Builders of robot joints, indexing tables and conveyors need an AC servo motor with a built-in encoder. It starts, stops and reverses all day, and it must know its position after a night without power. It bolts to machines already laid out for this flange and shaft, and plugs into the existing cables of a 200 V class amplifier series. The amplifier handles stopping and overload protection, and supplies the encoder with 5 V and a backup battery. The shaft need not hold a load at rest without power.

The motors work in machine halls at up to 40 °C, in coolant splash and dust.

The maker is a mid-sized motor firm. It has machining, presswork, winding and electronics assembly, and regular suppliers of castings, forgings, extrusions, mouldings, sheet metal, rubber, circuit boards and standard parts.

| Need | Target or limit |
|---|---|
| Rating | 1.3 kW; 8.3 N m at 1,500 r/min, continuous, on a 300 x 300 mm metal plate |
| Peak torque | 24.9 N m for a second |
| Top speed | 3,000 r/min |
| Shaft load | 980 N across its end, 490 N along it |
| Machine side | Flange 130 mm square, pilot 110 h7, four 9 mm holes on a 145 mm circle |
| Shaft | 24 h6, end 55 mm from the mounting face, 8 x 7 key to DIN 6885 |
| Cables | Four-pin plug, size 18-10; ten-pin CM10 plug; both leave at right angles to the shaft, on one side |
| Position | Absolute, 18 bits a turn; turns counted with power off |
| Room | 160 mm behind the mounting face; 130 mm from axis to connector end, without cables |
| Mass | 7.5 kg at most |
| Protection | IP67 with plugs on, except at the shaft passage |
| Volume and cost | 20,000 a year; works cost under €190 |

---

**What the shaft and the air gap must carry**

Rated power follows from torque: 8.3 N m x 157 rad/s = 1.3 kW. The flange limits the body to 130 mm square, so I choose a stator 118 mm across with a 77 mm rotor and a 50 mm core. The gap shear is torque / (2π x 38.5² x 50 mm³): 18 kPa rated and 53 kPa at peak. The first is reasonable for a motor cooled only through its skin and flange.

The side load acts 69 mm ahead of the front bearing's middle, and the bearings stand 75.5 mm apart. The rear one therefore takes 980 x 69 / 75.5 = 900 N and the front one about 1,880 N.

**Main choices**

| Choice | Taken | Weighed against it | Why the other loses |
|---|---|---|---|
| Winding | 12 teeth, one coil each, 10 poles | Distributed winding | Its coils span a pole, 29 mm against 15.5, and cross each other. End turns of about 25 mm instead of 12 would bring the body to some 166 mm; the limit is 160 |
| Core | Chain of hinged teeth | Solid ring | Only about 1.2 mm remains between finished coils; a winding needle needs about 5 |
| Barrel | Extrusion between two castings | One cast barrel | 1° of draft over 57 mm is 1 mm a side to bore away, and a shrink fit would stretch porous metal |
| Housing metal | Aluminium | Cast iron | About 1.3 kg of housing would become 3.5 kg, and the motor 8.7 kg |
| Position | Optical disc | Resolver | 18 bits is hard to reach with one |
| Front bearing | 6206 | 6205 | About 14 kN of rating against 19.5: less than half the life |

**Getting copper into twelve slots**

Each coil has 26 turns of 1.5 mm wire in four nested layers. Four coils in series make a phase, and the phases meet in a star. I estimate 13.3 A at rated torque, or 13.3 / 1.77 mm² = 7.5 A/mm², and 44 A at peak. A phase has 104 turns of about 155 mm, or 0.157 Ω cold. Hot copper loss is then 3 x 13.3² x 0.157 x 1.43 = 119 W. Estimated back-EMF at 3,000 r/min is 132 V between phases, which leaves the amplifier some voltage. By that estimate 11.4 A would give the rated torque before losses, so 13.3 A includes a margin.

The die shears the yoke into hinged teeth. The bonded stack opens for winding, closes round a mandrel and is welded at one joint. Sheet of 0.5 mm needs 100 layers; 0.35 mm would lose less at 250 Hz but needs 143, so the cost aim settles it.

The rotor carries twenty magnets in two rows. Twelve slots and ten poles cog 60 times a turn, every 6°, so the rows are offset by 3°. A magnet weighs 12.6 g and pulls outward with about 45 N at 3,000 r/min; glue and a glass-fibre sleeve hold it.

**Holding a hot core without a key**

The frame is shrunk onto the core with 0.145 to 0.275 mm of interference. At 200 °C its bore grows by about 0.5 mm, so the core drops in. Aluminium outgrows steel by 0.00136 mm per degree at this diameter, so the loosest pair lets go near 127 °C. At an estimated frame temperature of 110 °C, 0.023 mm remains. That gives 70,000 x 0.023/118 x 6/59 = 1.4 MPa and, with friction of 0.15 over 41.5 mm, about 190 N m against 24.9.

**Shaft and bearings**

Bending in the 24 mm end is worst at its shoulder: 980 N x 50 mm on 1,357 mm³ is 36 MPa. Peak torque adds about 9 MPa of shear there. Tripled for the notches of shoulder, keyway and circlip groove, the two combine to about 118 MPa; C45 endures about 250 MPa in rotating bending.

The front bearing locates the shaft both ways. An outward pull goes through the shaft's collar to the flange's shoulder. An inward push goes through a circlip and the bearing to a retainer plate on four M3 screws, 123 N each before prying. The rear 6204 floats against a 90 N wave washer, so the hot shaft can grow. The front bearing's hub reaches 6.7 mm into the ring of end turns, which saves length.

**Reading 18 bits**

At the track radius of 17.5 mm one count is 0.42 µm. A disc 0.01 mm off centre errs by 24 counts, so no turned pilot is good enough. The disc has 0.1 mm of room all round and is centred while the shaft turns in its own bearings, then glued. A ring magnet on the hub serves to count turns on the battery. Still to be worked out are its sensors and what they draw from the battery, the circuits that make 18 bits of the tracks' signals, and the serial link to the amplifier.

**Wires and sealing**

The power receptacle is wired in its box on the bench. Its three phase leads end in a plug that goes through a window in the rear bracket to a board joining all the coils. The earth lead has its own screw. Soldering inside the motor would be slower and hard to undo. The joint sits below the box, which keeps the connector low. Six wires with a service loop join the encoder board to its receptacle.

Four O-rings of 1.5 mm cord are squeezed by 23 %, three flat gaskets by 20 %. An FKM lip seal closes the shaft.

**Materials and processes at 20,000 a year**

| Pieces | Material | Process and what it asks |
|---|---|---|
| Flange, bracket, connector box, encoder base and cover | A380 | Die-cast, then machined; drafted walls, 0.5 mm stock on most cut faces |
| Frame | 6063-T6 | Extruded with its screw ports, sawn, bored |
| Shaft | C45 | Turned, milled, hardened under the seal, ground |
| Stator and rotor sheets | M400-50A | Stamped, bonded |
| Balance rings; bearing retainer | Stainless 304; DC01 | Stamped |
| Tooth insulators | PBT-GF30 V0 | Moulded |
| Slot liners | Laminate of polyester film and aramid paper | Die-cut, creased |
| Coils | Copper | Wound |
| Two boards | FR4 | Etched |
| Encoder hub | 6061-T6 | Turned from bar |
| Gaskets | NBR | Die-cut |

Bearings, seals, magnets, connectors, optical parts and screws are bought.

**Assembly and service**

1. Wind and close the core, solder on its board, varnish it and shrink on the frame.
2. Build the rotor and balance it by cutting its stainless end rings.
3. Fit the front bearing and retainer, the rotor, circlip and lip seal to the flange; guide the rotor into the stator.
4. Fit the rear bracket, then the wired box.
5. Fit the encoder base and hub, centre the disc, set the board, and close the cover.

The cover comes off without disturbing the encoder, because the base has its own screws. A new disc must be centred again.

**Check against the brief**

| Target | Verdict |
|---|---|
| Continuous rating | To be tested on the brief's plate at 40 °C, also with starts and reversals all day; winding estimated at 130 °C |
| Peak torque, top speed | To be tested |
| Shaft load | Shaft stress is low, 118 MPa of about 250; the retainer's bending has to be worked out, then tested, and its 1.5 mm plate thickened if it yields |
| Machine side, shaft, cables | Met as drawn: flange 130 mm square, pilot 109.98 mm (110 h7 allows 109.965 to 110), four 9 mm holes on 145 mm; shaft 24 h6, end at 55 mm, 8 x 7 key; 18-10 and CM10 receptacles, both facing up |
| Position | Not met: the disc's tracks are made for 18 bits, but the circuits that read them and count turns are not drawn yet; before release they must go onto the encoder board and be tested |
| Room | Met: 140.5 mm long of 160, 113.5 mm high of 130 with its cap |
| Mass | About 6.5 kg estimated; to be weighed |
| IP67 | To be tested; NBR is usually rated for about 100 °C, so on a frame at 110 °C the gaskets must change to FKM first, and the O-rings be ordered in it |
| Volume | Served by tooled processes; the rate of centring discs is to be tested |
| Cost | Not costed: parts and labour have to be summed against €190 before release; served by die castings, the extruded frame, 0.5 mm sheet and the hinged core |

Weak spots that stay open, among them the temperature trip, which the model still lacks:

- Under constant full shaft load, pulling outward with the washer's 90 N, the front bearing lasts about (19.5/2.04)³ = 870 million turns, or 9,700 h at 1,500 r/min and half that at 3,000. The brief sets no life, so the buyer must be asked for one; if it is longer, the front bearing must grow.
- A frame at 110 °C burns a hand and leaves the shrink fit some 17 °C. A smaller mounting plate means less torque. The model has no guard: the buyer has to be asked to fit one wherever people can reach the motor; the guard's room and the torque left under it are to be tested. Before release the encoder's circuits must also read the temperature and trip the amplifier before the frame passes 120 °C; where their sensor sits has to be worked out. The loosest fit keeps only 0.009 mm there, by estimate good for 74 N m, so its grip and how closely the reading follows the frame are to be tested.
- Plain PET film is usually rated for 130 °C, which the winding is estimated to reach. The liners are therefore a laminate of polyester film and aramid paper rated for 155 °C, which costs more; the whole system is still to be tested for class F.
- The short 1.25 mm² leads carry 10.6 A/mm², so their temperature needs measuring.

design.py (build123d, millimetres) builds the pieces and their assembly, and ends with product, the parts list, where each made piece names the folder of its shop programs. Its other words: bodies: what moves as one, the first standing still; joins: how the copies of a body hold; joints: a tree, each at 0 in the pose drawn; loose: taken away before the rest moves; flexible: thin and springy; cables: drawn only; order: each copy with the way it comes from, and how far; show: about six seconds of the product at work; stands: false if it is held, hung or bolted down; mounted: what a wall, door or bench holds; in_place: wound, tied or threaded where it sits; carries: the load of its use; yearly: how many are made in a year; spec: the ratings, loads, sizes and flows of such a product; drives: what moves each axis; tolerances: datums, sizes and fits that matter, by piece. Part 1 of 2:

FILE: design.py
"""AC servo motor with absolute encoder: 130 flange, 1.3 kW, 8.3 N m at 1500 r/min, 12 slots, 10 poles."""
import math

from build123d import *


# Pieces that lie round the shaft have Z along it (0 at the mounting face, + toward the load) and Y up.

# ---------------------------------------------------------------- housing
SQUARE = 130
AXIS_HEIGHT = SQUARE / 2
ACROSS_CORNERS = 165
LAND, HOLLOW_R, LAND_R = 42.5, 12, 1  # half width of the flats; the hollow corners clear the mounting bolts
FLANGE_T, FLANGE_R, COLLAR_BLEND = 12, 1.5, 1  # the blend stays clear of the heads of the mounting bolts
FRAME_FRONT, FRAME_REAR, BRACKET_REAR, BASE_REAR, COVER_LIP, COVER_END = -17.5, -74.5, -102.3, -110, -117, -140.5
PILOT_D, PILOT_H, MOUNT_PCD, MOUNT_D = 110, 3, 145, 9  # the standard 130 servo flange: pilot 110 h7, four M8 on 145
TIE = (-58.5, 34)  # the first of four M6 screws at each end of the frame
DOWEL = (58.5, 34)
DOWEL_D, DOWEL_L, DOWEL_DEPTH = 6, 16, 8
LAND_CORES = [((60.2, 26.9), 5.2), ((52.9, 38.2), 3.8)]  # blind cores beside each port: place, diameter
PORT_D = 5  # extruded screw ports, at the core size of M6
NOTCH_W, NOTCH_DEPTH = 14, 8
TOP_GROOVES, TOP_GROOVE_W = [(13, 1.5), (19.5, 3), (26, 3)], 4  # middle, depth
SIDE_GROOVE, SIDE_GROOVE_W = (25.5, 3), 9
SPIGOT_D, SPIGOT_L, SOCKET_L, FRAME_BORE, ROOM_D, SHELL = 125, 4.5, 5, 116, 119, 3
PLAY = 0.04  # taken off every spigot and pilot
GRIP, SLIP = 0.02, 0.1  # dowels and keys: under size where they are pressed in, over size where they slide in
LEAD_IN = 0.5
EDGE_BREAK = 0.3  # on the cut edges that a hand meets
CORD, GROOVE_W, GROOVE_DEPTH, GROOVE_START = 1.5, 2, 1.15, 1.2  # O-rings, squeezed by 23 %
DRAFT, CORE_DRAFT, STOCK = 1, 3, 0.5  # die castings: outside, on cores; left for machining
GASKET_SHEET, GASKET_T = 1, 0.8  # as cut, and as squeezed by 20 %
CLEAR = {3: 3.4, 4: 4.5, 6: 6.6}
PITCH = {3: 0.5, 4: 0.7, 6: 1, 8: 1.25}

# front flange
WEB_FRONT, WEB_REAR, RIB_REAR, RIB_W = -2, -6.5, -12.5, 3.5
SEAL_D, SEAL_W, SEAL_STOP_D, RELIEF_D = 47, 7, 42, 54
FRONT_BEARING, FRONT_BEARING_Z = (30, 40.3, 52.1, 62, 16), -6  # 6206: bore, inner ring, outer ring, outside, width
FRONT_BEARING_REAR = FRONT_BEARING_Z - FRONT_BEARING[4]
FACE_RECESS, FACE_RING_D, MOUNT_BOSS_D, FACE_CORE = 3.5, 118, 14, (52.3, 37.8)  # the mounting face is relieved between its rims
RETAINER_T, RETAINER_D, RETAINER_BORE, RETAINER_PCD = 1.5, 77, 55, 70
HUB_END = FRONT_BEARING_REAR + 0.15  # the outer ring stands proud, so that the retainer clamps it at its least width
RETAINER_SPOTS = [(RETAINER_PCD / 2, 0), (0, RETAINER_PCD / 2), (-RETAINER_PCD / 2, 0), (0, -RETAINER_PCD / 2)]

# rear bracket
REAR_BEARING, REAR_BEARING_Z = (20, 28.6, 39, 47, 14), -82.5  # 6204
WAVE_H, WAVE_BITE = 2.2, 0.3  # room of the wave washer, which is 3.4 high when free and gives 90 N here; drawn a little into the ring
REAR_SEAT_END = REAR_BEARING_Z - REAR_BEARING[4] - WAVE_H
BRACKET_FLOOR, BASE_PILOT_D, BASE_PILOT_L = -99, 38, 2.5
HUB_RIBS, BOSS_Z, DOWEL_BOSS_D, DOWEL_BOSS_Z = (0, 120, 180, 240, 300), -92.8, 9, -95.8  # no rib stands behind the phase socket
WINDOW_Z, WINDOW_L, WINDOW_W, WINDOW_R, WINDOW_DEPTH = -93, 12.5, 27, 3, 20  # the way of the phase plug
PAD_POCKETS = [(-19.5, -88.5, 13, 7.6, 2, 7), (21.2, -88.5, 10, 9, 2, 5.5), (-5, -81.8, 6, 15, 2, 6)]  # from the pad's middle, station, length, width, corner, depth
BASE_DOWEL, BASE_DOWEL_D, BASE_DOWEL_L, BASE_DOWEL_DEPTH = (0, -31), 3, 8, 3.5

# connector box: Z up, X along the shaft, origin under the connector
POWER_Z, POWER_SIDE, POWER_FACE = -79.8, 13.5, 112.5
FOOT_X, FOOT_L, FOOT_W, FOOT_H, FOOT_PAD, FOOT_R = -8.6, 27.2, 58, 5, 4, 0.8
FOOT_SPOTS = [(x, y) for x in (-19.5, 0) for y in (-24.5, 24.5)]
SCREW_SEAT_D, SCREW_SEAT = 6, 4.8  # bare seats, into which toothed washers bite: they earth the box
EJECTOR_D, EJECTOR_MARK = 4, 0.15
TOWER, TOWER_H, TOWER_R, TOWER_BULGE, TOWER_BORE, TOWER_FLOOR, TOWER_HEEL = 36, 19.4, 3.5, 2, 30.5, 3, -4.4
HOOD_L, HOOD_W, HOOD_H, HOOD_R = 8, 33, 10, 1.2  # the step behind the tower, which roofs the phase plug
POCKET_X, POCKET_L, POCKET_H = -9, 21, 7.5  # over the window and the earth screw
EARTH, EARTH_CORE = (-2.5, 7), (3, 7)  # M4 in the bare pad of the rear bracket; its cored lead: diameter, depth
BOX_Y = AXIS_HEIGHT + FOOT_PAD + GASKET_T
POWER_Y = BOX_Y + TOWER_H + GASKET_T
POWER_FLANGE, POWER_FLANGE_T, POWER_HOLES, POWER_SHELL = 35, 3, 27, 28.6  # MS3102A18-10P, thread 1 1/8-18 UNEF
POWER_PINS, POWER_CUPS = 9, -11

# encoder housing
OCTAGON, OCTAGON_CUT = 82, 13
BASE_SCREW, COVER_SCREW, COVER_NOTCH_W = (-35, 28), (-25, 36), 9.5
CUP_D, CUP_BORE, CUP_WALL, CUP_R, CUP_BLEND, PAD_BLEND = 77, 71, 2.5, 3, 1, 4
COVER_DOWEL, COVER_DOWEL_L, COVER_DOWEL_OUT = (-11, 37.6), 10, 6  # a cover that is turned wrongly stops on it, before spigot and screws catch
COVER_RIB, COVER_RIB_D = (8.5, 35), 7.5  # they pass the encoder board at any angle
BASE_FLOOR, BASE_ROOM_D, BASE_RING_D, SHAFT_PASS_D = -106, 63, 74, 15
SIGNAL_Z, SIGNAL_FACE, PAD_W, PAD_Y = -128.6, 50.9, 25, 40
SIGNAL_Y = PAD_Y + GASKET_T
SIGNAL_FLANGE, SIGNAL_FLANGE_T, SIGNAL_HOLES, SIGNAL_SHELL = 23.8, 1.5, 18.2, 15.9  # CM10-R10P
SIGNAL_CUPS, SIGNAL_PITCH, PAD_THREAD, PAD_BORE, PAD_BORE_DEPTH = -12, 2, 5.8, 16, 12

# ---------------------------------------------------------------- stator and rotor
SLOTS, POLES, SHEET, SHEETS = 12, 10, 0.5, 100
STACK = SHEET * SHEETS
STACK_FRONT = -27.5
STACK_REAR = STACK_FRONT - STACK
STATOR_D, STATOR_BORE, SHRINK = 118, 78.4, 0.21  # the frame goes on at 200 C; its loosest fit grips up to 128 C, and at rated load it reaches 110 C
TOOTH_W, TIP_BACK, SLOT_FLOOR, SLOT_MOUTH, SLOT_R = 9, 40.5, 52.8, 3.5, 0.5
HINGE_W, HINGE_EYE, HINGE_RELIEF, HINGE_RELIEF_R = 0.5, 1, 0.3, 2.5  # a web between an eye and a groove in the rim
JOINT_ANGLE, JOINT_TONGUE = 255, (55.8, 0.9, 1.2)  # where the chain is broken open and closes again, on a vee: its radius, half width and height
CUT_W = 0.01  # the yoke is sheared and pushed back flush, so that its faces touch; drawn as a hairline
CORE_PEGS, PEG_D, PEG_L, PEG_PLAY = [(55.6, -3), (55.6, 3)], 2, 3, 0.1
LINER_T, LINER_OUT, LINER_TIP, FLAP_OUT, FLAP_END, FLAP_GAP = 0.25, 2.3, 10.4, 8.5, 40, 0.03  # out: beyond each end of the core
WIRE, ENAMEL, WIRE_PITCH = 1.5, 0.04, 1.66
LAYERS, PASSES, CLIMB = 4, 13, 1  # passes through a slot in each layer; room at the end where the wire climbs a layer
NEST = WIRE_PITCH * math.cos(math.radians(30))  # each layer lies in the grooves of the one below
CROWN_H, CHEEK_T, CHEEK_H, CHEEK_TIP, CHEEK_FLOOR, APRON_R = LINER_OUT + WIRE, 1.2, 12.3, 10, 12.4, 57.4
LEAD_X, LEAD_R, GUIDE_W = 53.7, 2.4, 1.7  # both ends of a coil rise in channels of the outer cheek
BOARD_PEG, BOARD_PEG_L, BOARD_PEG_HOLE = (54.4, 2.2), 3.4, 2.2  # the pegs enter the board before the wires do
RING_BOARD_D, RING_BOARD_BORE, RING_BOARD_CHORD, BOARD_T, LEAD_HOLE = 114, 81, (30, 70), 1.6, 1.8  # chord: its distance and angle
RING_BOARD_Z = STACK_REAR - CHEEK_H - BOARD_T
STUB = 0.8  # of wires and pins beyond the board
LEAD_END = RING_BOARD_Z - STUB
PHASE_SOCKET, PHASE_PITCH, PHASE_PIN, PHASE_HOLE = (POWER_SIDE, 32), 5.7, 1.3, 1.6  # its pins stand inside the ring of end turns
PHASE_PINS = [(PHASE_SOCKET[0] + k * PHASE_PITCH, PHASE_SOCKET[1]) for k in (-1, 0, 1)]  # V, W, U
PHASE_BODY, PHASE_PLUG, PHASE_AXIS = (18.3, 15, 7), (16.1, 27, 4.4), 4  # socket and plug: width, length, height; the plug's middle over the board
PHASE_BACK, PHASE_NOSE, PHASE_CONTACT_L = -1.7, 3, 8  # the socket's back and the plug's nose, from the pins; how far the contacts enter the plug
LEAD_D, SIGNAL_WIRE_D, LED_WIRE_D = 2, 1, 0.7  # over their ETFE insulation
ROTOR_D, SLEEVE_T, CORE_D, CORE_BORE, CORE_GRIP = 77, 0.25, 68, 35, 0.06
MAGNET_ANGLE, MAGNET_EDGE, MAGNET_RIB_W, MAGNET_RIB_H, SKEW = 32, 1.6, 2, 1, 3
TAB_W, TAB_H, BALANCE_T, BALANCE_D, BALANCE_BORE = 6, 2, 2, 62, 35.02

# shaft
SHAFT_D, SHAFT_L, SHAFT_SHOULDER = 24, 55, 5  # 24 h6
KEY_W, KEY_H, KEY_L, KEY_DEPTH, KEY_Z, KEY_ANGLE = 8, 7, 36, 4, 32, -30  # DIN 6885 A
END_THREAD, END_THREAD_L = 8, 20
CLIP_D, CLIP_T, CLIP_GROOVE_W = 28.6, 1.5, 1.6  # DIN 471, 30 x 1.5
COLLAR_D, ABUTMENT_D, NECK_D, STUB_D, NECK_END, STUB_END = 38, 26, 14, 10, -107, -113.5
HUB_PIN_D, HUB_PIN_L, HUB_PIN_Z, HUB_PIN_TIP = 2, 4, -111, 3.8  # it clocks the encoder's hub to the magnets, in a keyway of the stub
STUB_KEYWAY_W, STUB_KEYWAY_L, STUB_KEYWAY_FLOOR = HUB_PIN_D + SLIP / 2, 4, HUB_PIN_TIP - 0.2
SHOULDER_R, UNDERCUT_W, UNDERCUT = 1, 1.5, 0.25  # radius at the output end; reliefs for the grinding wheel
JOURNAL_GRIP, SEAT_PLAY = 0.01, 0.02  # k5 on the shaft, H7 in the housings
CORE_SEAT_FRONT, CORE_SEAT_REAR = STACK_FRONT + BALANCE_T, STACK_REAR - BALANCE_T - 1

# ---------------------------------------------------------------- encoder
DISC_D, DISC_BORE, DISC_T, DISC_REAR, TRACK_R = 44, 24, 1, -120, 17.5
DISC_PLAY = 0.2  # room to centre the tracks under a microscope before the glue sets
HUB_D, HUB_FLANGE_D, HUB_SCREW_Z = 16, 28, -116
RING_MAGNET, MAGNET_RECESS = (20, 10, 1.5), 2
LED_D, LED_L, LED_FLANGE, LED_FLANGE_T, LED_LEAD = 4.7, 5, 5.4, 0.5, 0.9  # JEDEC TO-46
LED_SEAT_D, LED_SEAT, LED_BOSS_END = 5.9, -112, -115.5  # takes the largest TO-46 flange; its tab lies in the way for the leads
ENCODER_BOARD_Z, ENCODER_BOARD_D, ENCODER_BOARD_FLAT, ENCODER_BOARD_HOLE = -122, 64, 24, 3.5  # the holes let the detector be set on the tracks
POST_R, POST_D, POST_ANGLES = 27.5, 6.5, (30, 150, 270)
DETECTOR, GRATING = (5, 5, 0.9), (4, 4, 0.5)
HARNESS_SOCKET, LED_SOCKET = (0, 16), (15, -12)  # on the board, whose X runs against the motor's
LED_SLOT = (6, 4, 4)  # way for the LED's leads: length, width, depth under its seat
LED_WAY, LED_WAY_W = 26.5, 4  # notch in the board's rim, into which the LED's wires are laid: middle of its round end, width

# ---------------------------------------------------------------- shipping protection
POWER_CAP, SIGNAL_CAP, CAP_T = (34, 30.8, 13.5), (20.5, 17.8, 8.5), 1  # brim, outside, height
CAP_DISH = 0.15
WRAP_FRONT, WRAP_REAR, WRAP_T = 72, 10, 0.15
BAND_Z, BAND_W, BAND_T, BAND_TURNS = 22, 8, 1.3, 2

# screws with captive lock washers: thread, length, head diameter, head height, washer thickness, hexagon key (0: cross recess)
SCREWS = {
    "Flange screw": (6, 20, 10, 6, 1.2, 5),
    "Bracket screw": (6, 40, 10, 6, 1.2, 5),
    "Box screw": (3, 12, 5.5, 3, 0.8, 2.5),
    "Power receptacle screw": (3, 10, 5.5, 3, 0.8, 2.5),
    "Base screw": (4, 14, 7, 4, 0.9, 3),
    "Cover screw": (4, 14, 7, 2.6, 1, 0),
    "Hub screw": (4, 10, 7, 2.6, 1, 0),
    "Earth screw": (4, 8, 7, 2.6, 1, 0),
    "Small screw": (3, 8, 5.5, 2, 0.7, 0),
}

UP = (Align.CENTER, Align.CENTER, Align.MIN)
DOWN = (Align.CENTER, Align.CENTER, Align.MAX)


def tan(degrees):
    return math.tan(math.radians(degrees))


def polar(r, degrees):
    return (r * math.cos(math.radians(degrees)), r * math.sin(math.radians(degrees)))


def turned(point, degrees):
    c, s = polar(1, degrees)
    return (point[0] * c - point[1] * s, point[0] * s + point[1] * c)


def pinwheel(point):
    """Four places, a quarter turn apart."""
    x, y = point
    return [(x, y), (y, -x), (-x, -y), (-y, x)]


def square_pattern(pitch):
    return pinwheel((-pitch / 2, pitch / 2))


def level(z):
    return Plane.XY.offset(z)


def turned_body(profile, rounds=()):
    """A half section [(radius, z), ...] revolved about Z; rounds: (index of a corner, radius)."""
    with BuildPart(mode=Mode.PRIVATE) as body:
        with BuildSketch(Plane.XZ) as section:
            Polygon(*profile, align=None)
            for index, radius in rounds:
                fillet(section.vertices().sort_by_distance((*profile[index], 0))[0], radius)
        revolve(axis=Axis.Z)
    return body.part


def pin(d, start, end, draft=CORE_DRAFT):
    """A boss or a core pin: d across at start, tapering toward end."""
    return turned_body([(0, start), (d / 2, start), (d / 2 - abs(end - start) * tan(draft), end), (0, end)])


def drafted(outline, start, end, angle=DRAFT):
    """A prism on outline, which has its size at start and tapers toward end."""
    way = (0, 0, math.copysign(1, end - start))
    with BuildPart(mode=Mode.PRIVATE) as prisms:
        for face in outline.faces():
            prism = extrude(level(start) * face, amount=abs(end - start), dir=way, mode=Mode.PRIVATE).solid()
            add(prism.draft(prism.faces().filter_by(Plane.XY, reverse=True), Plane((0, 0, start), z_dir=way), angle))
    return prisms.part


def drilled(d, start, end):
    """A blind hole from start to end, with the drill's point."""
    return turned_body([(0, start), (d / 2, start), (d / 2, end), (0, end + math.copysign(d / 2 * tan(31), end - start))])


def tapped(size, start, end):
    """A thread from start to end, in a hole drilled 1.5 pitches deeper."""
    way, core = math.copysign(1, end - start), (size - PITCH[size]) / 2
    floor = end + way * 1.5 * PITCH[size]
    return turned_body([(0, start), (size / 2, start), (size / 2, end), (core, end), (core, floor), (0, floor + way * core * tan(31))])


def spigot_profile(d, face, way):
    """From a spigot's root to its end: O-ring groove and lead-in."""
    r, groove = (d - PLAY) / 2, d / 2 - GROOVE_DEPTH
    steps = [(r, 0), (r, GROOVE_START), (groove, GROOVE_START), (groove, GROOVE_START + GROOVE_W), (r, GROOVE_START + GROOVE_W), (r, SPIGOT_L - LEAD_IN), (r - LEAD_IN, SPIGOT_L)]
    return [(radius, face + way * s) for radius, s in steps]


def socket_profile(d, face, way, depth=SOCKET_L):
    """From a socket's mouth to its floor, with 30 degrees of lead-in for the O-ring."""
    return [(d / 2 + LEAD_IN, face), (d / 2, face + way * LEAD_IN / tan(30)), (d / 2, face + way * depth)]


def both_ways(spot):
    """Beside all eight ports."""
    return [*pinwheel(spot), *pinwheel(spot[::-1])]


def body_outline():
    with BuildSketch(mode=Mode.PRIVATE) as outline:
        Rectangle(SQUARE, 2 * LAND)
        Rectangle(2 * LAND, SQUARE)
        corners = outline.vertices().group_by(SortBy.DISTANCE)
        fillet(corners[0], HOLLOW_R)
        fillet(outline.vertices().group_by(SortBy.DISTANCE)[-1], LAND_R)
    return outline.sketch


def octagon_outline():
    with BuildSketch(mode=Mode.PRIVATE) as outline:
        Rectangle(OCTAGON, OCTAGON)
        chamfer(outline.vertices(), OCTAGON_CUT)
        fillet(outline.vertices(), 2)
    return outline.sketch


def notches(spot, width):
    """Pinwheel of slots round the screws at spot, open toward the nearest flat."""
    with BuildSketch(mode=Mode.PRIVATE) as slots:
        with PolarLocations(0, 4):
            with Locations((spot[0] - width / 2, spot[1])):
                SlotCenterToCenter(width, width)
    return slots.sketch


# ================================================================ housing
def face_recesses():
    with BuildSketch(mode=Mode.PRIVATE) as recesses:
        Rectangle(SQUARE - 2 * SHELL, SQUARE - 2 * SHELL)
        Circle(FACE_RING_D / 2, mode=Mode.SUBTRACT)
        add(notches(TIE, NOTCH_W + 2 * SHELL), mode=Mode.SUBTRACT)
        with PolarLocations(MOUNT_PCD / 2 + MOUNT_BOSS_D, 4, 45):
            SlotCenterToCenter(2 * MOUNT_BOSS_D, MOUNT_BOSS_D, mode=Mode.SUBTRACT)
        fillet(recesses.vertices(), 1)
    return recesses.sketch


def collar_blends():
    """Where a hollow corner runs into the plate; it sinks a little into both drafted faces."""
    edge = SQUARE / 2 - LAND_R
    with BuildPart(mode=Mode.PRIVATE) as blends:
        with BuildLine() as root:
            FilletPolyline((LAND, edge, -FLANGE_T), (LAND, LAND, -FLANGE_T), (edge, LAND, -FLANGE_T), radius=HOLLOW_R)
        with BuildSketch(Plane((LAND, edge, -FLANGE_T), x_dir=(1, 0, 0), z_dir=(0, 1, 0))):
            with Locations((-1, -0.5)):
                Rectangle(1 + COLLAR_BLEND, 0.5 + COLLAR_BLEND, align=Align.MIN)
            with Locations((COLLAR_BLEND - 0.05, COLLAR_BLEND - 0.02)):
                Circle(COLLAR_BLEND, mode=Mode.SUBTRACT)
        sweep(path=root.wire())
    return blends.part


def flange_casting():
    hub_end, spigot_end, face, collar = FRONT_BEARING_REAR - STOCK, FRAME_FRONT - SPIGOT_L - STOCK, PILOT_H + STOCK, FRAME_FRONT - STOCK
    seat, waist, room = FRONT_BEARING[3] / 2 - STOCK, PILOT_H - SEAL_W - 1, ROOM_D / 2
    with BuildPart() as casting:
        with BuildSketch(level(-FLANGE_T)) as plate:
            Rectangle(SQUARE, SQUARE)
            Circle(ACROSS_CORNERS / 2, mode=Mode.INTERSECT)
            fillet(plate.vertices(), FLANGE_R)
        extrude(amount=FLANGE_T + STOCK, taper=DRAFT)
        add(drafted(body_outline(), -FLANGE_T, collar))
        with PolarLocations(0, 4):
            add(collar_blends())
        add(pin(PILOT_D + 2.6 * STOCK, 0, face, 2))
        add(pin(SPIGOT_D + 2.6 * STOCK, FRAME_FRONT, spigot_end, 2))
        # rooms for the end turns behind the web, and inside the pilot in front of it
        add(turned_body([(35, spigot_end), (35.8, WEB_REAR), (room - 0.4, WEB_REAR), (room + 0.3, spigot_end)], [(1, 1.5), (2, 1.5)]), mode=Mode.SUBTRACT)
        add(turned_body([(28.5, face), (29, WEB_FRONT), (50.5, WEB_FRONT), (51, face)], [(1, 1.5), (2, 1.5)]), mode=Mode.SUBTRACT)
        with PolarLocations(47.5, 8, 22.5):
            add(drafted(Face.make_rect(27, RIB_W), WEB_REAR + 1, RIB_REAR, CORE_DRAFT))
        with Locations(*RETAINER_SPOTS):
            add(pin(7.6, WEB_REAR + 1, hub_end, 1.5))
        add(turned_body([(0, face), (SEAL_D / 2 - STOCK, face), (SEAL_D / 2 - STOCK - 0.4, waist + 1.5), (SEAL_STOP_D / 2 - STOCK, waist + 1.5), (SEAL_STOP_D / 2 - STOCK - 0.1, waist),
                         (SEAL_STOP_D / 2 - STOCK, FRONT_BEARING_Z), (RELIEF_D / 2 - 2 * STOCK, FRONT_BEARING_Z), (RELIEF_D / 2 - STOCK, FRONT_BEARING_Z - STOCK), (seat - 0.6, FRONT_BEARING_Z - STOCK), (seat, hub_end), (0, hub_end)]), mode=Mode.SUBTRACT)
        add(drafted(notches(TIE, NOTCH_W), STOCK, -NOTCH_DEPTH, CORE_DRAFT), mode=Mode.SUBTRACT)
        with PolarLocations(MOUNT_PCD / 2, 4, 45):
            add(pin(MOUNT_D - STOCK, STOCK, 1.5 - FLANGE_T), mode=Mode.SUBTRACT)
        add(drafted(face_recesses(), STOCK, -FACE_RECESS, 5), mode=Mode.SUBTRACT)
        # the rims of mounting face, pilot and hub and the mouths of the mounting holes are cast with a chamfer, of which machining leaves the edge break
        mounting_face = casting.faces().filter_by(Plane.XY).group_by(Axis.Z)[-2][0]
        rims = [edge for wire in mounting_face.wires() if len(wire.edges()) > 1 for edge in wire.edges()]
        chamfer([*rims, *casting.edges().group_by(Axis.Z)[-1].sort_by(SortBy.RADIUS)[1:3]], STOCK + EDGE_BREAK)
        with PolarLocations(MOUNT_PCD / 2, 4, 45):
            add(pin(MOUNT_D + 2 * (STOCK + EDGE_BREAK), STOCK, -2 * STOCK, 45), mode=Mode.SUBTRACT)
        with Locations(*pinwheel(FACE_CORE)):
            add(pin(4.6, -FACE_RECESS, 2 - FLANGE_T), mode=Mode.SUBTRACT)
        for spot, d, floor in ((TIE, CLEAR[6] - STOCK, -NOTCH_DEPTH - 1.5), (DOWEL, DOWEL_D - STOCK, WEB_REAR)):
            with Locations(*pinwheel(spot)):
                add(pin(d, collar, floor), mode=Mode.SUBTRACT)
        with Locations(*both_ways(LAND_CORES[0][0])):
            add(pin(LAND_CORES[0][1], collar, -NOTCH_DEPTH - 2), mode=Mode.SUBTRACT)
    return casting.part


def flange_front_profile():
    """Mounting face and pilot, from the corners inward."""
    r = (PILOT_D - PLAY / 2) / 2
    return [(ACROSS_CORNERS / 2 + 1, 0), (r, 0), (r, PILOT_H - LEAD_IN), (r - LEAD_IN, PILOT_H)]


def flange_bore_profile():
    """Seal seat, stop, relief for the inner ring, and bearing seat, from front to rear."""
    seal, seat, stop = SEAL_D / 2, (FRONT_BEARING[3] + SEAT_PLAY) / 2, PILOT_H - SEAL_W
    return [(seal + 0.4, PILOT_H), (seal, PILOT_H - 1), (seal, stop), (SEAL_STOP_D / 2, stop), (SEAL_STOP_D / 2, FRONT_BEARING_Z + 0.5), (RELIEF_D / 2, FRONT_BEARING_Z + 0.5),
            (RELIEF_D / 2, FRONT_BEARING_Z), (seat, FRONT_BEARING_Z), (seat, HUB_END + LEAD_IN), (seat + LEAD_IN, HUB_END)]


RETAINER_THREAD, BOX_THREAD, RECEPTACLE_THREAD, BASE_THREAD, SMALL_THREAD, FRAME_THREAD, STUB_THREAD, EARTH_THREAD = 7.5, 6.4, 6.5, 6.5, 6.6, 14, 8, 7.4  # depths


def make_front_flange():
    out = ACROSS_CORNERS / 2 + 1
    with BuildPart() as flange:
        add(flange_casting())
        add(turned_body([*flange_front_profile(), *flange_bore_profile(), (RETAINER_D / 2 + 5, HUB_END), (RETAINER_D / 2 + 5, FRAME_FRONT - SPIGOT_L), *spigot_profile(SPIGOT_D, FRAME_FRONT, -1)[::-1], (out, FRAME_FRONT)]), mode=Mode.INTERSECT)
        with PolarLocations(MOUNT_PCD / 2, 4, 45):
            Cylinder(MOUNT_D / 2, FLANGE_T, align=DOWN, mode=Mode.SUBTRACT)
            add(pin(MOUNT_D + 2 * EDGE_BREAK, -FLANGE_T, 1 - FLANGE_T, 45), mode=Mode.SUBTRACT)
        with Locations(*pinwheel(TIE)):
            Cylinder(CLEAR[6] / 2, -FRAME_FRONT, align=DOWN, mode=Mode.SUBTRACT)
        with Locations(DOWEL):
            add(drilled(DOWEL_D + SLIP, FRAME_FRONT, FRAME_FRONT + DOWEL_DEPTH + 1), mode=Mode.SUBTRACT)
        with Locations(*RETAINER_SPOTS):
            add(tapped(3, HUB_END, HUB_END + RETAINER_THREAD), mode=Mode.SUBTRACT)
    return flange.part


def frame_section():
    with BuildSketch(mode=Mode.PRIVATE) as section:
        add(body_outline())
        for middle, depth in TOP_GROOVES:
            with GridLocations(2 * middle, SQUARE, 2, 2):
                RectangleRounded(TOP_GROOVE_W, 2 * depth, 0.8, mode=Mode.SUBTRACT)
        with GridLocations(SQUARE, 2 * SIDE_GROOVE[0], 2, 2):
            RectangleRounded(2 * SIDE_GROOVE[1], SIDE_GROOVE_W, 0.8, mode=Mode.SUBTRACT)
        Circle(FRAME_BORE / 2, mode=Mode.SUBTRACT)
        with Locations(*pinwheel(TIE), *pinwheel(DOWEL)):
            Circle(PORT_D / 2, mode=Mode.SUBTRACT)
    return section.sketch


def frame_rear_profile():
    """Rear socket and the stator's seat, down to its shoulder."""
    seat, floor = (STATOR_D - SHRINK) / 2, FRAME_REAR + SOCKET_L
    return [*socket_profile(SPIGOT_D, FRAME_REAR, 1), (seat + LEAD_IN, floor), (seat, floor + LEAD_IN), (seat, STACK_FRONT)]


def make_frame():
    """The shrink fit swells it: sockets and dowel holes take their last cut afterwards, true to the core's bore; here they are cut before"""
    with BuildPart() as frame:
        extrude(level(FRAME_REAR) * frame_section(), amount=FRAME_FRONT - FRAME_REAR)
        add(turned_body([(0, FRAME_REAR), *frame_rear_profile(), (0, STACK_FRONT)]), mode=Mode.SUBTRACT)
        add(turned_body([(0, FRAME_FRONT), *socket_profile(SPIGOT_D, FRAME_FRONT, -1), (0, FRAME_FRONT - SOCKET_L)]), mode=Mode.SUBTRACT)
        for face, way in ((FRAME_FRONT, -1), (FRAME_REAR, 1)):
            with Locations(*pinwheel(TIE)):
                add(pin(6, face, face + way * FRAME_THREAD, 0), mode=Mode.SUBTRACT)
            with Locations(DOWEL):
                add(drilled(DOWEL_D - GRIP, face, face + way * (DOWEL_DEPTH + 1)), mode=Mode.SUBTRACT)
    return frame.part


def top_plane(y, z, x=0):
    """A level face at height y: its Z up, its X along the shaft, its origin at station z."""
    return Plane((x, y, z), x_dir=(0, 0, 1), z_dir=(0, 1, 0))


def bracket_room():
    hub_end, spigot_end, room = REAR_BEARING_Z + STOCK, FRAME_REAR + SPIGOT_L + STOCK, ROOM_D / 2
    return turned_body([(27.5, hub_end), (28.3, BRACKET_FLOOR), (room - 0.3, BRACKET_FLOOR), (room + 0.4, spigot_end), (0, spigot_end), (0, hub_end)], [(1, 1.5), (2, 0.8)])


def bracket_side_cores():
    """The window for the phase plug, and the pockets that lighten the pad round it"""
    top = AXIS_HEIGHT + FOOT_PAD + 1
    with BuildPart(mode=Mode.PRIVATE) as cores:
        for side, z, length, width, corner, depth in ((0, WINDOW_Z, WINDOW_L, WINDOW_W, WINDOW_R, WINDOW_DEPTH), *PAD_POCKETS):
            with BuildSketch(top_plane(top, z, POWER_SIDE + side)):
                RectangleRounded(length, width, corner)
            extrude(amount=-depth, taper=CORE_DRAFT)
        with Locations(top_plane(top, POWER_Z, POWER_SIDE)), Locations(EARTH):
            add(pin(EARTH_CORE[0], 0, -EARTH_CORE[1], 1.5))
    return cores.part


def bracket_casting():
    face, spigot_end, rear = FRAME_REAR + STOCK, FRAME_REAR + SPIGOT_L + STOCK, BRACKET_REAR - STOCK
    seat, hub_end, middle = REAR_BEARING[3] / 2 - STOCK, REAR_BEARING_Z + STOCK, (FRAME_REAR + BRACKET_REAR) / 2
    with BuildPart() as casting:
        add(drafted(body_outline(), face, rear))
        with BuildSketch(level(face)):  # pad for the connector box
            with Locations((POWER_SIDE - 0.1, AXIS_HEIGHT + FOOT_PAD + STOCK + 0.3)):
                RectangleRounded(FOOT_W, 2 * FOOT_PAD, 0.6, align=(Align.CENTER, Align.MAX))
        extrude(amount=rear - face, taper=DRAFT)
        add(pin(SPIGOT_D + 2.6 * STOCK, FRAME_REAR, spigot_end, 2))
        add(bracket_room(), mode=Mode.SUBTRACT)
        add(bracket_side_cores(), mode=Mode.SUBTRACT)
        with BuildSketch(level(BRACKET_FLOOR - 1)):  # ribs round the bearing's hub
            for angle in HUB_RIBS:
                with PolarLocations(31.5, 1, angle):
                    Rectangle(12, RIB_W)
        extrude(amount=11, taper=CORE_DRAFT)
        with Locations(*pinwheel(BASE_SCREW)):
            add(pin(8, BRACKET_FLOOR - 1, BOSS_Z))
        with Locations(BASE_DOWEL):
            add(pin(DOWEL_BOSS_D, BRACKET_FLOOR - 1, DOWEL_BOSS_Z))
        add(turned_body([(0, hub_end), (seat, hub_end), (seat - 0.6, REAR_SEAT_END + STOCK), (BASE_PILOT_D / 2 - STOCK, REAR_SEAT_END + STOCK), (BASE_PILOT_D / 2 - STOCK - 0.3, rear), (0, rear)]), mode=Mode.SUBTRACT)
        with Locations(*pinwheel(TIE)):
            add(pin(CLEAR[6] - STOCK, face, middle), mode=Mode.SUBTRACT)
            add(pin(CLEAR[6] - STOCK, rear, middle), mode=Mode.SUBTRACT)
        with Locations(*pinwheel(DOWEL)):
            add(pin(DOWEL_D - 0.4, face, BRACKET_FLOOR + 1, 1.2), mode=Mode.SUBTRACT)
        for core, d in LAND_CORES:
            for x, y in both_ways(core):
                with Locations((x, y)):
                    add(pin(d, face, face - (5 if 0 < x < POWER_SIDE + WINDOW_W / 2 and y > LAND else 4 * d), 2), mode=Mode.SUBTRACT)  # short beside the window
    return casting.part


def bracket_bore_profile():
    """Bearing seat, seat of the wave washer and the encoder's pilot bore, from front to rear."""
    seat, pilot = (REAR_BEARING[3] + SEAT_PLAY) / 2, BASE_PILOT_D / 2
    return [(seat + LEAD_IN, REAR_BEARING_Z), (seat, REAR_BEARING_Z - LEAD_IN), (seat, REAR_SEAT_END), (pilot, REAR_SEAT_END), (pilot, BRACKET_REAR + LEAD_IN), (pilot + LEAD_IN, BRACKET_REAR)]


def bracket_open_faces(bracket):
    """The rear face and the pad, whose outlines lie open to the hand."""
    return bracket.faces().sort_by(Axis.Z)[0], bracket.faces().sort_by(Axis.Y)[-1]


def make_rear_bracket():
    out = ACROSS_CORNERS / 2
    with BuildPart() as bracket:
        add(bracket_casting())
        add(turned_body([(out, FRAME_REAR), *spigot_profile(SPIGOT_D, FRAME_REAR, 1), (30, FRAME_REAR + SPIGOT_L), (30, REAR_BEARING_Z), *bracket_bore_profile(), (out, BRACKET_REAR)]), mode=Mode.INTERSECT)
        with Locations(*pinwheel(TIE)):
            Cylinder(CLEAR[6] / 2, -BRACKET_REAR, align=DOWN, mode=Mode.SUBTRACT)
        with Locations(DOWEL):
            add(drilled(DOWEL_D + SLIP, FRAME_REAR, FRAME_REAR - DOWEL_DEPTH - 1), mode=Mode.SUBTRACT)
        with Locations(*pinwheel(BASE_SCREW)):
            add(tapped(4, BRACKET_REAR, BRACKET_REAR + BASE_THREAD), mode=Mode.SUBTRACT)
        with Locations(BASE_DOWEL):
            add(pin(BASE_DOWEL_D - GRIP, BRACKET_REAR, DOWEL_BOSS_Z, 0), mode=Mode.SUBTRACT)
        pad = top_plane(AXIS_HEIGHT + FOOT_PAD, POWER_Z, POWER_SIDE)
        split(bisect_by=pad, keep=Keep.BOTTOM)
        with Locations(pad), Locations(*FOOT_SPOTS):
            add(tapped(3, 0, -BOX_THREAD), mode=Mode.SUBTRACT)
        with Locations(pad), Locations(EARTH):
            add(tapped(4, 0, -EARTH_THREAD), mode=Mode.SUBTRACT)
        chamfer([edge for face in bracket_open_faces(bracket.part) for edge in face.outer_wire().edges()], EDGE_BREAK)
    return bracket.part


def box_pocket():
    """The core that opens the connector box from below."""
    with BuildPart(mode=Mode.PRIVATE) as pocket:
        with BuildSketch(level(-STOCK)):
            with Locations((POCKET_X, 0)):
                RectangleRounded(POCKET_L, WINDOW_W, WINDOW_R)
        extrude(amount=POCKET_H + STOCK, taper=CORE_DRAFT)
    return pocket.part


HEEL_X = FRAME_REAR - POWER_Z + 0.5  # in front of this the tower reaches down to the frame


def rounded_step(x, length, width, height, edge):
    """The foot or the hood, on the box's cast underside."""
    with BuildPart(mode=Mode.PRIVATE) as step:
        with BuildSketch(level(-STOCK)):
            with Locations((x, 0)):
                RectangleRounded(length, width, 2)
        extrude(amount=height + STOCK, taper=2)
        fillet(step.edges().group_by(Axis.Z)[-1], edge)
    return step.part


def box_casting():
    top, half = TOWER_H + STOCK, TOWER / 2 + (TOWER_H - TOWER_HEEL) * tan(CORE_DRAFT)
    with BuildPart() as casting:
        with BuildSketch(level(TOWER_HEEL)) as tower:
            with BuildLine():
                Polyline((half, half), (-half, half), (-half, -half), (half, -half))
                SagittaArc((half, half), (half, -half), TOWER_BULGE)
            make_face()
            fillet(tower.vertices(), TOWER_R)
        extrude(amount=top - TOWER_HEEL, taper=CORE_DRAFT)
        with BuildSketch(level(TOWER_HEEL)):  # the step over the bracket's pad
            with Locations((HEEL_X - STOCK, 0)):
                Rectangle(FOOT_W, FOOT_W, align=(Align.MAX, Align.CENTER))
        extrude(amount=-STOCK - TOWER_HEEL, taper=CORE_DRAFT, mode=Mode.SUBTRACT)
        with BuildSketch(level(TOWER_HEEL)):  # cores the heel out
            with Locations(((HEEL_X + half) / 2, 0)):
                RectangleRounded(half - HEEL_X - 5, TOWER - 2.5, 2)
        extrude(amount=-TOWER_HEEL, taper=5, mode=Mode.SUBTRACT)
        with Locations(*[spot for spot in square_pattern(POWER_HOLES) if spot[0] > 0]):
            add(pin(4.6, -1, 8), mode=Mode.SUBTRACT)
        add(rounded_step(FOOT_X, FOOT_L + 0.2, FOOT_W, FOOT_H, FOOT_R))
        add(rounded_step(FOOT_X + (HOOD_L - FOOT_L) / 2, HOOD_L, HOOD_W, HOOD_H, HOOD_R))
        with Locations(*[((a[0] + b[0]) / 2, a[1]) for a, b in zip(FOOT_SPOTS, FOOT_SPOTS[2:])]):
            add(pin(EJECTOR_D, FOOT_H, FOOT_H - EJECTOR_MARK, 10), mode=Mode.SUBTRACT)
        add(pin(TOWER_BORE, top, TOWER_FLOOR, 2.4), mode=Mode.SUBTRACT)
        add(box_pocket(), mode=Mode.SUBTRACT)
    return casting.part


def make_connector_box():
    with BuildPart() as box:
        add(box_casting())
        split(bisect_by=level(TOWER_H), keep=Keep.BOTTOM)
        with Locations((HEEL_X, 0)):
            Box(FOOT_W, SQUARE, -TOWER_HEEL, align=(Align.MAX, Align.CENTER, Align.MAX), mode=Mode.SUBTRACT)
        with Locations(*FOOT_SPOTS):
            Cylinder(CLEAR[3] / 2, FOOT_H, align=UP, mode=Mode.SUBTRACT)
            add(pin(SCREW_SEAT_D, SCREW_SEAT, HOOD_H, 0), mode=Mode.SUBTRACT)
        with Locations(*square_pattern(POWER_HOLES)):
            add(tapped(3, TOWER_H, TOWER_H - RECEPTACLE_THREAD), mode=Mode.SUBTRACT)
    return box.part


POSTS = [polar(POST_R, angle) for angle in POST_ANGLES]
LED_SPOT = (-TRACK_R, 0)


def base_casting():
    face, rear, spigot_end = BRACKET_REAR + STOCK, BASE_REAR - STOCK, BASE_REAR - SPIGOT_L - STOCK
    pilot_end, room = BRACKET_REAR + BASE_PILOT_L + STOCK, BASE_ROOM_D / 2
    with BuildPart() as casting:
        add(drafted(octagon_outline(), rear, face, 1.5))
        add(pin(BASE_PILOT_D + 2.6 * STOCK, BRACKET_REAR, pilot_end, 2))
        add(pin(CUP_BORE + 2.6 * STOCK, BASE_REAR, spigot_end, 2))
        add(turned_body([(0, spigot_end), (room + 0.5, spigot_end), (room, BASE_FLOOR), (0, BASE_FLOOR)], [(2, 1.5)]), mode=Mode.SUBTRACT)
        with PolarLocations(POST_R, len(POSTS), POST_ANGLES[0]):  # posts for the board
            add(pin(POST_D + 1, BASE_FLOOR + 1, ENCODER_BOARD_Z - STOCK, 1.5))
        with PolarLocations(room - 0.5, len(POSTS), POST_ANGLES[0]):  # which ribs tie to the rim
            add(drafted(Face.make_rect(5, POST_D - 1), BASE_FLOOR + 1, spigot_end, 1.5))
        with Locations(LED_SPOT):
            add(pin(9, BASE_FLOOR + 1, LED_BOSS_END, 1.5))
        add(pin(SHAFT_PASS_D - 2 * STOCK, pilot_end, BASE_FLOOR), mode=Mode.SUBTRACT)
    return casting.part


def base_front_profile():
    """Face with its O-ring groove, and the pilot, from the corners inward."""
    pilot, ring, end = (BASE_PILOT_D - PLAY) / 2, BASE_RING_D / 2 + (CORD - GROOVE_W) / 2, BRACKET_REAR + BASE_PILOT_L
    return [(OCTAGON * 0.65, BRACKET_REAR), (ring + GROOVE_W, BRACKET_REAR), (ring + GROOVE_W, BRACKET_REAR - GROOVE_DEPTH), (ring, BRACKET_REAR - GROOVE_DEPTH), (ring, BRACKET_REAR),
            (pilot, BRACKET_REAR), (pilot, end - LEAD_IN), (pilot - LEAD_IN, end)]


def make_encoder_base():
    with BuildPart() as base:
        add(base_casting())
        add(turned_body([*base_front_profile(), (SHAFT_PASS_D / 2, BRACKET_REAR + BASE_PILOT_L), (SHAFT_PASS_D / 2, ENCODER_BOARD_Z), (BASE_ROOM_D / 2, ENCODER_BOARD_Z), (BASE_ROOM_D / 2, BASE_REAR - SPIGOT_L),
                         *spigot_profile(CUP_BORE, BASE_REAR, -1)[::-1], (OCTAGON * 0.65, BASE_REAR)]), mode=Mode.INTERSECT)
        for spots, d in ((pinwheel(BASE_SCREW), CLEAR[4]), (pinwheel(COVER_SCREW), 4)):
            with Locations(*spots):
                add(pin(d, BRACKET_REAR, BASE_REAR, 0), mode=Mode.SUBTRACT)
        with Locations(BASE_DOWEL):
            add(drilled(BASE_DOWEL_D + SLIP, BRACKET_REAR, BRACKET_REAR - BASE_DOWEL_DEPTH), mode=Mode.SUBTRACT)
        with Locations(COVER_DOWEL):
            add(drilled(BASE_DOWEL_D - GRIP, BASE_REAR, BASE_REAR + COVER_DOWEL_L - COVER_DOWEL_OUT + LEAD_IN), mode=Mode.SUBTRACT)
        with Locations(*POSTS):
            add(tapped(3, ENCODER_BOARD_Z, ENCODER_BOARD_Z + SMALL_THREAD), mode=Mode.SUBTRACT)
        with Locations(LED_SPOT):
            add(pin(LED_SEAT_D, LED_BOSS_END, LED_SEAT, 0), mode=Mode.SUBTRACT)
        with BuildSketch(level(LED_BOSS_END)):
            with Locations((LED_SPOT[0] - LED_SLOT[0] / 2, 0)):
                SlotCenterToCenter(*LED_SLOT[:2])
        extrude(amount=LED_SEAT + LED_SLOT[2] - LED_BOSS_END, mode=Mode.SUBTRACT)
    return base.part


def cover_cup():
    """With the pad for the receptacle, whose flanks blend into it."""
    top = PAD_Y + STOCK + 0.4
    with BuildSketch(mode=Mode.PRIVATE) as outline:
        Circle(CUP_D / 2)
        Rectangle(PAD_W + 1, top, align=(Align.CENTER, Align.MIN))
        fillet(outline.vertices().filter_by_position(Axis.Y, PAD_W, top - 1), PAD_BLEND)
    with BuildPart(mode=Mode.PRIVATE) as cup:
        add(drafted(outline.sketch, COVER_LIP, COVER_END, 1.5))
        fillet(cup.edges().group_by(Axis.Z)[0].sort_by(Axis.Y)[:-1], CUP_R)
    return cup.part


def cover_casting():
    face, bore, floor = BASE_REAR + STOCK, CUP_BORE / 2 - STOCK, COVER_END + CUP_WALL
    with BuildPart() as casting:
        add(drafted(octagon_outline(), face, COVER_LIP, 1.5))
        add(drafted(notches(BASE_SCREW, COVER_NOTCH_W), COVER_LIP, face, CORE_DRAFT), mode=Mode.SUBTRACT)
        add(cover_cup())
        fillet(casting.edges().filter_by(GeomType.CIRCLE).filter_by_position(Axis.Z, COVER_LIP - 0.01, COVER_LIP + 0.01).sort_by(SortBy.RADIUS)[-1], CUP_BLEND)
        add(turned_body([(0, face), (bore + 0.2, face), (bore - 0.6, floor), (0, floor)], [(2, 1.5)]), mode=Mode.SUBTRACT)
        with Locations(COVER_RIB, (-COVER_RIB[0], COVER_RIB[1])):  # ribs that take the receptacle's screws
            add(pin(COVER_RIB_D, floor - 1, BASE_REAR - SOCKET_L - 1, 1.5))
    return casting.part


def make_encoder_cover():
    with BuildPart() as cover:
        add(cover_casting())
        split(bisect_by=level(BASE_REAR), keep=Keep.BOTTOM)
        add(turned_body([(0, BASE_REAR), *socket_profile(CUP_BORE, BASE_REAR, -1), (0, BASE_REAR - SOCKET_L)]), mode=Mode.SUBTRACT)
        with Locations(*pinwheel(COVER_SCREW)):
            add(pin(CLEAR[4], BASE_REAR, COVER_LIP, 0), mode=Mode.SUBTRACT)
        with Locations(COVER_DOWEL):
            add(drilled(BASE_DOWEL_D + SLIP, BASE_REAR, BASE_REAR - COVER_DOWEL_OUT - LEAD_IN), mode=Mode.SUBTRACT)
        with Locations(top_plane(PAD_Y, SIGNAL_Z)):
            Box(SIGNAL_FLANGE + 0.6, OCTAGON, 5, align=UP, mode=Mode.SUBTRACT)
            Cylinder(PAD_BORE / 2, PAD_BORE_DEPTH, align=DOWN, mode=Mode.SUBTRACT)
            with Locations(*square_pattern(SIGNAL_HOLES)):
                add(tapped(3, 0, -PAD_THREAD), mode=Mode.SUBTRACT)
    return cover.part


def make_bearing_retainer():
    with BuildPart() as retainer:
        with BuildSketch():
            Circle(RETAINER_D / 2)
            Circle(RETAINER_BORE / 2, mode=Mode.SUBTRACT)
            with Locations(*RETAINER_SPOTS):
                Circle(CLEAR[3] / 2, mode=Mode.SUBTRACT)
        extrude(amount=RETAINER_T)
    return retainer.part


def make_box_gasket():
    with BuildPart() as gasket:
        with BuildSketch():
            with Locations((FOOT_X, 0)):
                RectangleRounded(FOOT_L, FOOT_W - 0.4, 2)
            with Locations((POCKET_X, 0)):
                RectangleRounded(POCKET_L, WINDOW_W, WINDOW_R, mode=Mode.SUBTRACT)
            with Locations(*FOOT_SPOTS):
                Circle(CLEAR[3] / 2, mode=Mode.SUBTRACT)
        extrude(amount=GASKET_SHEET)
    return gasket.part


def flat_gasket(size, holes, bore):
    with BuildPart() as gasket:
        with BuildSketch():
            RectangleRounded(size, size, (size - holes) / 2)
            Circle(bore / 2, mode=Mode.SUBTRACT)
            with Locations(*square_pattern(holes)):
                Circle(3.2 / 2, mode=Mode.SUBTRACT)
        extrude(amount=GASKET_SHEET)
    return gasket.part


def make_power_gasket():
    return flat_gasket(POWER_FLANGE, POWER_HOLES, POWER_SHELL)


def make_signal_gasket():
    return flat_gasket(SIGNAL_FLANGE, SIGNAL_HOLES, PAD_BORE)


# ================================================================ stator
HALF_PITCH = 180 / SLOTS
TOOTH_ANGLES = [k * 360 / SLOTS for k in range(SLOTS)]
EYE_R = STATOR_D / 2 - HINGE_RELIEF - HINGE_W - HINGE_EYE / 2


def stator_blank():
    """A layer with its slots, eyes and peg holes, before the yoke is sheared."""
    mouth = TIP_BACK * tan(HALF_PITCH) - SLOT_MOUTH / 2 / math.cos(math.radians(HALF_PITCH))
    side = [turned(p, -HALF_PITCH) for p in ((TIP_BACK, mouth), (TIP_BACK, TOOTH_W / 2), (SLOT_FLOOR, TOOTH_W / 2))]
    side = [(STATOR_BORE / 2 - 2, -SLOT_MOUTH / 2), *side]
    with BuildSketch(mode=Mode.PRIVATE) as slot:
        Polygon(*side, (SLOT_FLOOR / math.cos(math.radians(HALF_PITCH)), 0), *[(x, -y) for x, y in side[::-1]], align=None)
        fillet(slot.vertices().filter_by(lambda v: abs(v.Y) > SLOT_MOUTH), SLOT_R)
    with BuildSketch(mode=Mode.PRIVATE) as blank:
        Circle(STATOR_D / 2)
        Circle(STATOR_BORE / 2, mode=Mode.SUBTRACT)
        with PolarLocations(0, SLOTS, HALF_PITCH):
            add(slot.sketch, mode=Mode.SUBTRACT)
        with PolarLocations(STATOR_D / 2 - HINGE_RELIEF + HINGE_RELIEF_R, SLOTS, HALF_PITCH):  # hinges and weld keep off the frame; the shrinking jig clocks the core by these grooves
            Circle(HINGE_RELIEF_R, mode=Mode.SUBTRACT)
        with PolarLocations(EYE_R, SLOTS, HALF_PITCH):
            Circle(HINGE_EYE / 2, mode=Mode.SUBTRACT)
        with PolarLocations(0, SLOTS), Locations(*CORE_PEGS):
            Circle((PEG_D + PEG_PLAY) / 2, mode=Mode.SUBTRACT)
    return blank.sketch


def yoke_cuts():
    """From each slot to the eye of its hinge; the joint's runs over a vee."""
    middle, half, height = JOINT_TONGUE
    vee = [(middle - half, 0), (middle, height), (middle + half, 0)]
    return [[turned(point, angle) for point in ((SLOT_FLOOR + 1, 0), *(vee if angle == JOINT_ANGLE else ()), (EYE_R - HINGE_EYE / 4, 0))] for angle in [tooth + HALF_PITCH for tooth in TOOTH_ANGLES]]

def make_stator_lamination():
    """One layer of the core: a chain of twelve hinged teeth. Opened by 15 degrees at each hinge, the stack leaves 5 mm between the coils for the winder's needle."""
    with BuildPart() as lamination:
        with BuildSketch():
            add(stator_blank())
            for cut in yoke_cuts():
                across = Vector(turned(cut[0], 90)).normalized() * CUT_W / 2
                Polygon(*[Vector(point) - across for point in cut], *[Vector(point) + across for point in cut[::-1]], align=None, mode=Mode.SUBTRACT)
        extrude(amount=SHEET)
    return lamination.part


def coil_conductors():
    """Where the wire passes through the slots, in the order of winding: (radius, across the tooth)."""
    first, low = (TIP_BACK + SLOT_FLOOR) / 2 - (PASSES - 1) * WIRE_PITCH / 4, TOOTH_W / 2 + LINER_T + WIRE_PITCH / 2
    return [(first + (k if layer % 2 else PASSES - 1 - k) * WIRE_PITCH / 2, -(low + layer * NEST) * (-1) ** (layer * PASSES + k)) for layer in range(LAYERS) for k in range(PASSES)]


def end_turn(k):
    """The turn that follows conductor k: the height of its middle from the middle of the core, the radius of its corners, and which of the two carries it on along the tooth."""
    layer = (k // PASSES + (k + 1) // PASSES) / 2
    climbs = sum(min(max(layer - below, 0), 1) for below in range(k % 2, LAYERS - 1, 2))
    return STACK / 2 + CROWN_H + (layer + 0.5) * WIRE_PITCH + climbs * CLIMB, WIRE + WIRE_PITCH / 2 + layer * NEST, (k + k // PASSES + 1) % 2


COIL_START, COIL_FINISH = [(LEAD_X, coil_conductors()[k][1]) for k in (0, -1)]
COIL_LEAD = LEAD_END - (STACK_FRONT + STACK_REAR) / 2
JOG_START = STACK / 2 + LINER_OUT  # beyond the liners both ends step out into the cheek
JOG_ANGLE = math.degrees(math.acos(1 - (LEAD_X - coil_conductors()[0][0]) / (2 * LEAD_R)))
JOG_L = 2 * LEAD_R * math.sin(math.radians(JOG_ANGLE))


def make_coil():
    """26 turns of enamelled wire, about the middle of a tooth; both ends point to the rear."""
    spots = [Vector(spot) for spot in coil_conductors()]
    with BuildPart() as coil:
        with BuildLine() as path:
            for spot, end in ((spots[0], COIL_START), (spots[-1], COIL_FINISH)):
                low, high = spot - (0, 0, JOG_START), Vector(*end, -JOG_START - JOG_L)
                TangentArc(low, (low + high) / 2, tangent=(0, 0, -1))
                TangentArc(high, (low + high) / 2, tangent=(0, 0, 1))
                Line(high, (*end, COIL_LEAD))
            here = spots[0] - (0, 0, JOG_START)
            for k, (spot, following) in enumerate(zip(spots, spots[1:])):
                (height, radius, advancing), out, across = end_turn(k), Vector(0, 0, (-1) ** k), Vector(0, math.copysign(1, following.Y))
                x = (following.X, spot.X)[advancing]
                corners = [(spot + out * (height - radius), out, Vector(x, spot.Y) + out * height + across * radius, across),
                           (Vector(x, following.Y) + out * height - across * radius, across, following + out * (height - radius), -out)]
                for start, heading, end, onward in corners:
                    Line(here, start)
                    if abs(start.X - end.X) < 0.01:
                        TangentArc(start, end, tangent=heading)
                    else:
                        helix = [start + onward * (radius - polar(radius, a)[0]) + heading * polar(radius, a)[1] + Vector(end.X - start.X, 0) * a / 90 for a in range(0, 91, 18)]
                        Spline(helix, tangents=(heading, onward), tangent_scalars=(1, 1))
                    here = end
            Line(here, spots[-1] - (0, 0, JOG_START))
        with BuildSketch(Plane((*COIL_START, COIL_LEAD))):
            Circle(WIRE / 2 + ENAMEL)
        sweep(path=path.wire())
    return coil.part


def make_tooth_insulator():
    """Caps a tooth's end at Z = 0, with X as the radius: a crown for the end turns between two cheeks, and an apron with two pegs over the yoke.
    Turned over, at the rear, it guides both ends of the coil and locates the connection board."""
    *guides, seat = [(x, -y) for x, y in (COIL_START, COIL_FINISH, BOARD_PEG)]
    with BuildPart() as insulator:
        with BuildSketch(Plane.YZ.offset(TIP_BACK - 0.5)) as crown:
            Trapezoid(TOOTH_W, CROWN_H, 90 - DRAFT, align=(Align.CENTER, Align.MIN))
            fillet(crown.vertices().group_by(Axis.Y)[-1], WIRE)
        extrude(amount=SLOT_FLOOR - TIP_BACK + 1)
        with BuildSketch(mode=Mode.PRIVATE) as cheeks:
            with Locations((TIP_BACK - CHEEK_T / 2, 0)):
                Rectangle(CHEEK_T, 2 * CHEEK_TIP)
            with Locations((SLOT_FLOOR, 0)):
                Rectangle(CHEEK_T + 0.2, 2 * CHEEK_FLOOR, align=(Align.MIN, Align.CENTER))
            with Locations(*guides):
                Circle(GUIDE_W / 2 + CHEEK_T + 0.1)
            with Locations(seat):
                Circle(PEG_D / 2 + 0.5)
            with Locations((TIP_BACK, 0)):
                Rectangle(SLOT_FLOOR - TIP_BACK, 3 * CHEEK_FLOOR, align=(Align.MIN, Align.CENTER), mode=Mode.SUBTRACT)
        add(drafted(cheeks.sketch, 0, CHEEK_H, 0.5))
        with BuildSketch(mode=Mode.PRIVATE) as apron:
            with Locations((SLOT_FLOOR + 0.5, 0)):
                Rectangle(APRON_R, 2 * CHEEK_FLOOR - 0.2, align=(Align.MIN, Align.CENTER))
            Circle(APRON_R, mode=Mode.INTERSECT)
        add(drafted(apron.sketch, 0, CHEEK_T))
        with Locations(*CORE_PEGS):
            add(peg(0, -PEG_L))
        with Locations(seat):
            add(peg(CHEEK_H, CHEEK_H + BOARD_PEG_L))
        with BuildSketch(mode=Mode.PRIVATE) as hollow:
            with Locations(((TIP_BACK + SLOT_FLOOR) / 2, 0)):
                RectangleRounded(SLOT_FLOOR - TIP_BACK - 0.4, TOOTH_W - 2.4 * CHEEK_T, 1)
        add(drafted(hollow.sketch, 0, CROWN_H - CHEEK_T - 0.2, CORE_DRAFT), mode=Mode.SUBTRACT)
        with BuildSketch(mode=Mode.PRIVATE) as channels:
            with Locations(*[(x - 1, y) for x, y in guides]):
                SlotCenterToCenter(2, GUIDE_W + 2 * (CHEEK_H - LINER_OUT) * tan(0.5))
        add(drafted(channels.sketch, CHEEK_H, LINER_OUT, 0.5), mode=Mode.SUBTRACT)
    return insulator.part


def peg(root, tip):
    """With a pointed lead-in."""
    return turned_body([(0, root), (PEG_D / 2, root), (PEG_D / 2 - 0.03, tip - math.copysign(0.8, tip - root)), (PEG_D / 2 - 0.4, tip), (0, tip)])


def liner_corners(inset=0):
    """The liner's section, on its face toward the iron: behind the tooth's tip, along tooth and yoke, and back down the middle of the slot."""
    tip, side, floor, gap = TIP_BACK + inset, TOOTH_W / 2 + inset, SLOT_FLOOR - inset, FLAP_GAP + inset
    return [(tip, LINER_TIP), (tip, side), (floor, side), (floor, floor * tan(HALF_PITCH) - gap / math.cos(math.radians(HALF_PITCH))), turned((FLAP_END, -gap), HALF_PITCH)]


FLAP_ROOT = SLOT_FLOOR + 0.5  # along the middle of the slot: inside this radius the flap is longer than the rest


def make_slot_liner():
    """Wraps one side of a coil. Its flap is folded over the wound coil, and runs on between the end turns: two flaps part the phases in each slot."""
    with BuildPart() as liner:
        with BuildSketch():
            with BuildLine():
                outside, inside = (FilletPolyline(*liner_corners(inset), radius=SLOT_R - inset) for inset in (0, LINER_T))
                for end in (0, -1):
                    Line(liner_corners()[end], liner_corners(LINER_T)[end])
            make_face()
        extrude(amount=STACK / 2 + LINER_OUT, both=True)
        with Locations(Rot(0, 0, HALF_PITCH)), Locations((FLAP_END, -FLAP_GAP)):
            Box(FLAP_ROOT - FLAP_END, LINER_T, STACK + 2 * FLAP_OUT, align=(Align.MIN, Align.MAX, Align.CENTER))
    return liner.part


def on_every_tooth(*spots):
    return [turned(spot, angle) for angle in TOOTH_ANGLES for spot in spots]


def make_connection_board():
    """A ring, widened inward by a chord that carries the phase socket."""
    distance, angle = RING_BOARD_CHORD
    with BuildPart() as board:
        with BuildSketch():
            Circle(RING_BOARD_D / 2)
            Circle(RING_BOARD_BORE / 2, mode=Mode.SUBTRACT)
            with PolarLocations(distance, 1, angle):
                Rectangle(RING_BOARD_BORE / 2 - distance + 1, 2 * math.sqrt(RING_BOARD_BORE ** 2 / 4 - distance ** 2), align=(Align.MIN, Align.CENTER))
            for spots, d in ((on_every_tooth(COIL_START, COIL_FINISH), LEAD_HOLE), (on_every_tooth(BOARD_PEG), BOARD_PEG_HOLE), (PHASE_PINS, PHASE_HOLE)):
                with Locations(*spots):
                    Circle(d / 2, mode=Mode.SUBTRACT)
        extrude(amount=BOARD_T)
    return board.part


# ================================================================ rotor
def shaft_front_profile():
    """From the output end to the collar, without grooves."""
    r, journal = SHAFT_D / 2, (FRONT_BEARING[0] + JOURNAL_GRIP) / 2
    return [(r - 1, SHAFT_L), (r, SHAFT_L - 1), (r, SHAFT_SHOULDER), (journal - 1, SHAFT_SHOULDER), (journal, SHAFT_SHOULDER - 2.5), (journal, FRONT_BEARING_REAR), (COLLAR_D / 2, FRONT_BEARING_REAR)]
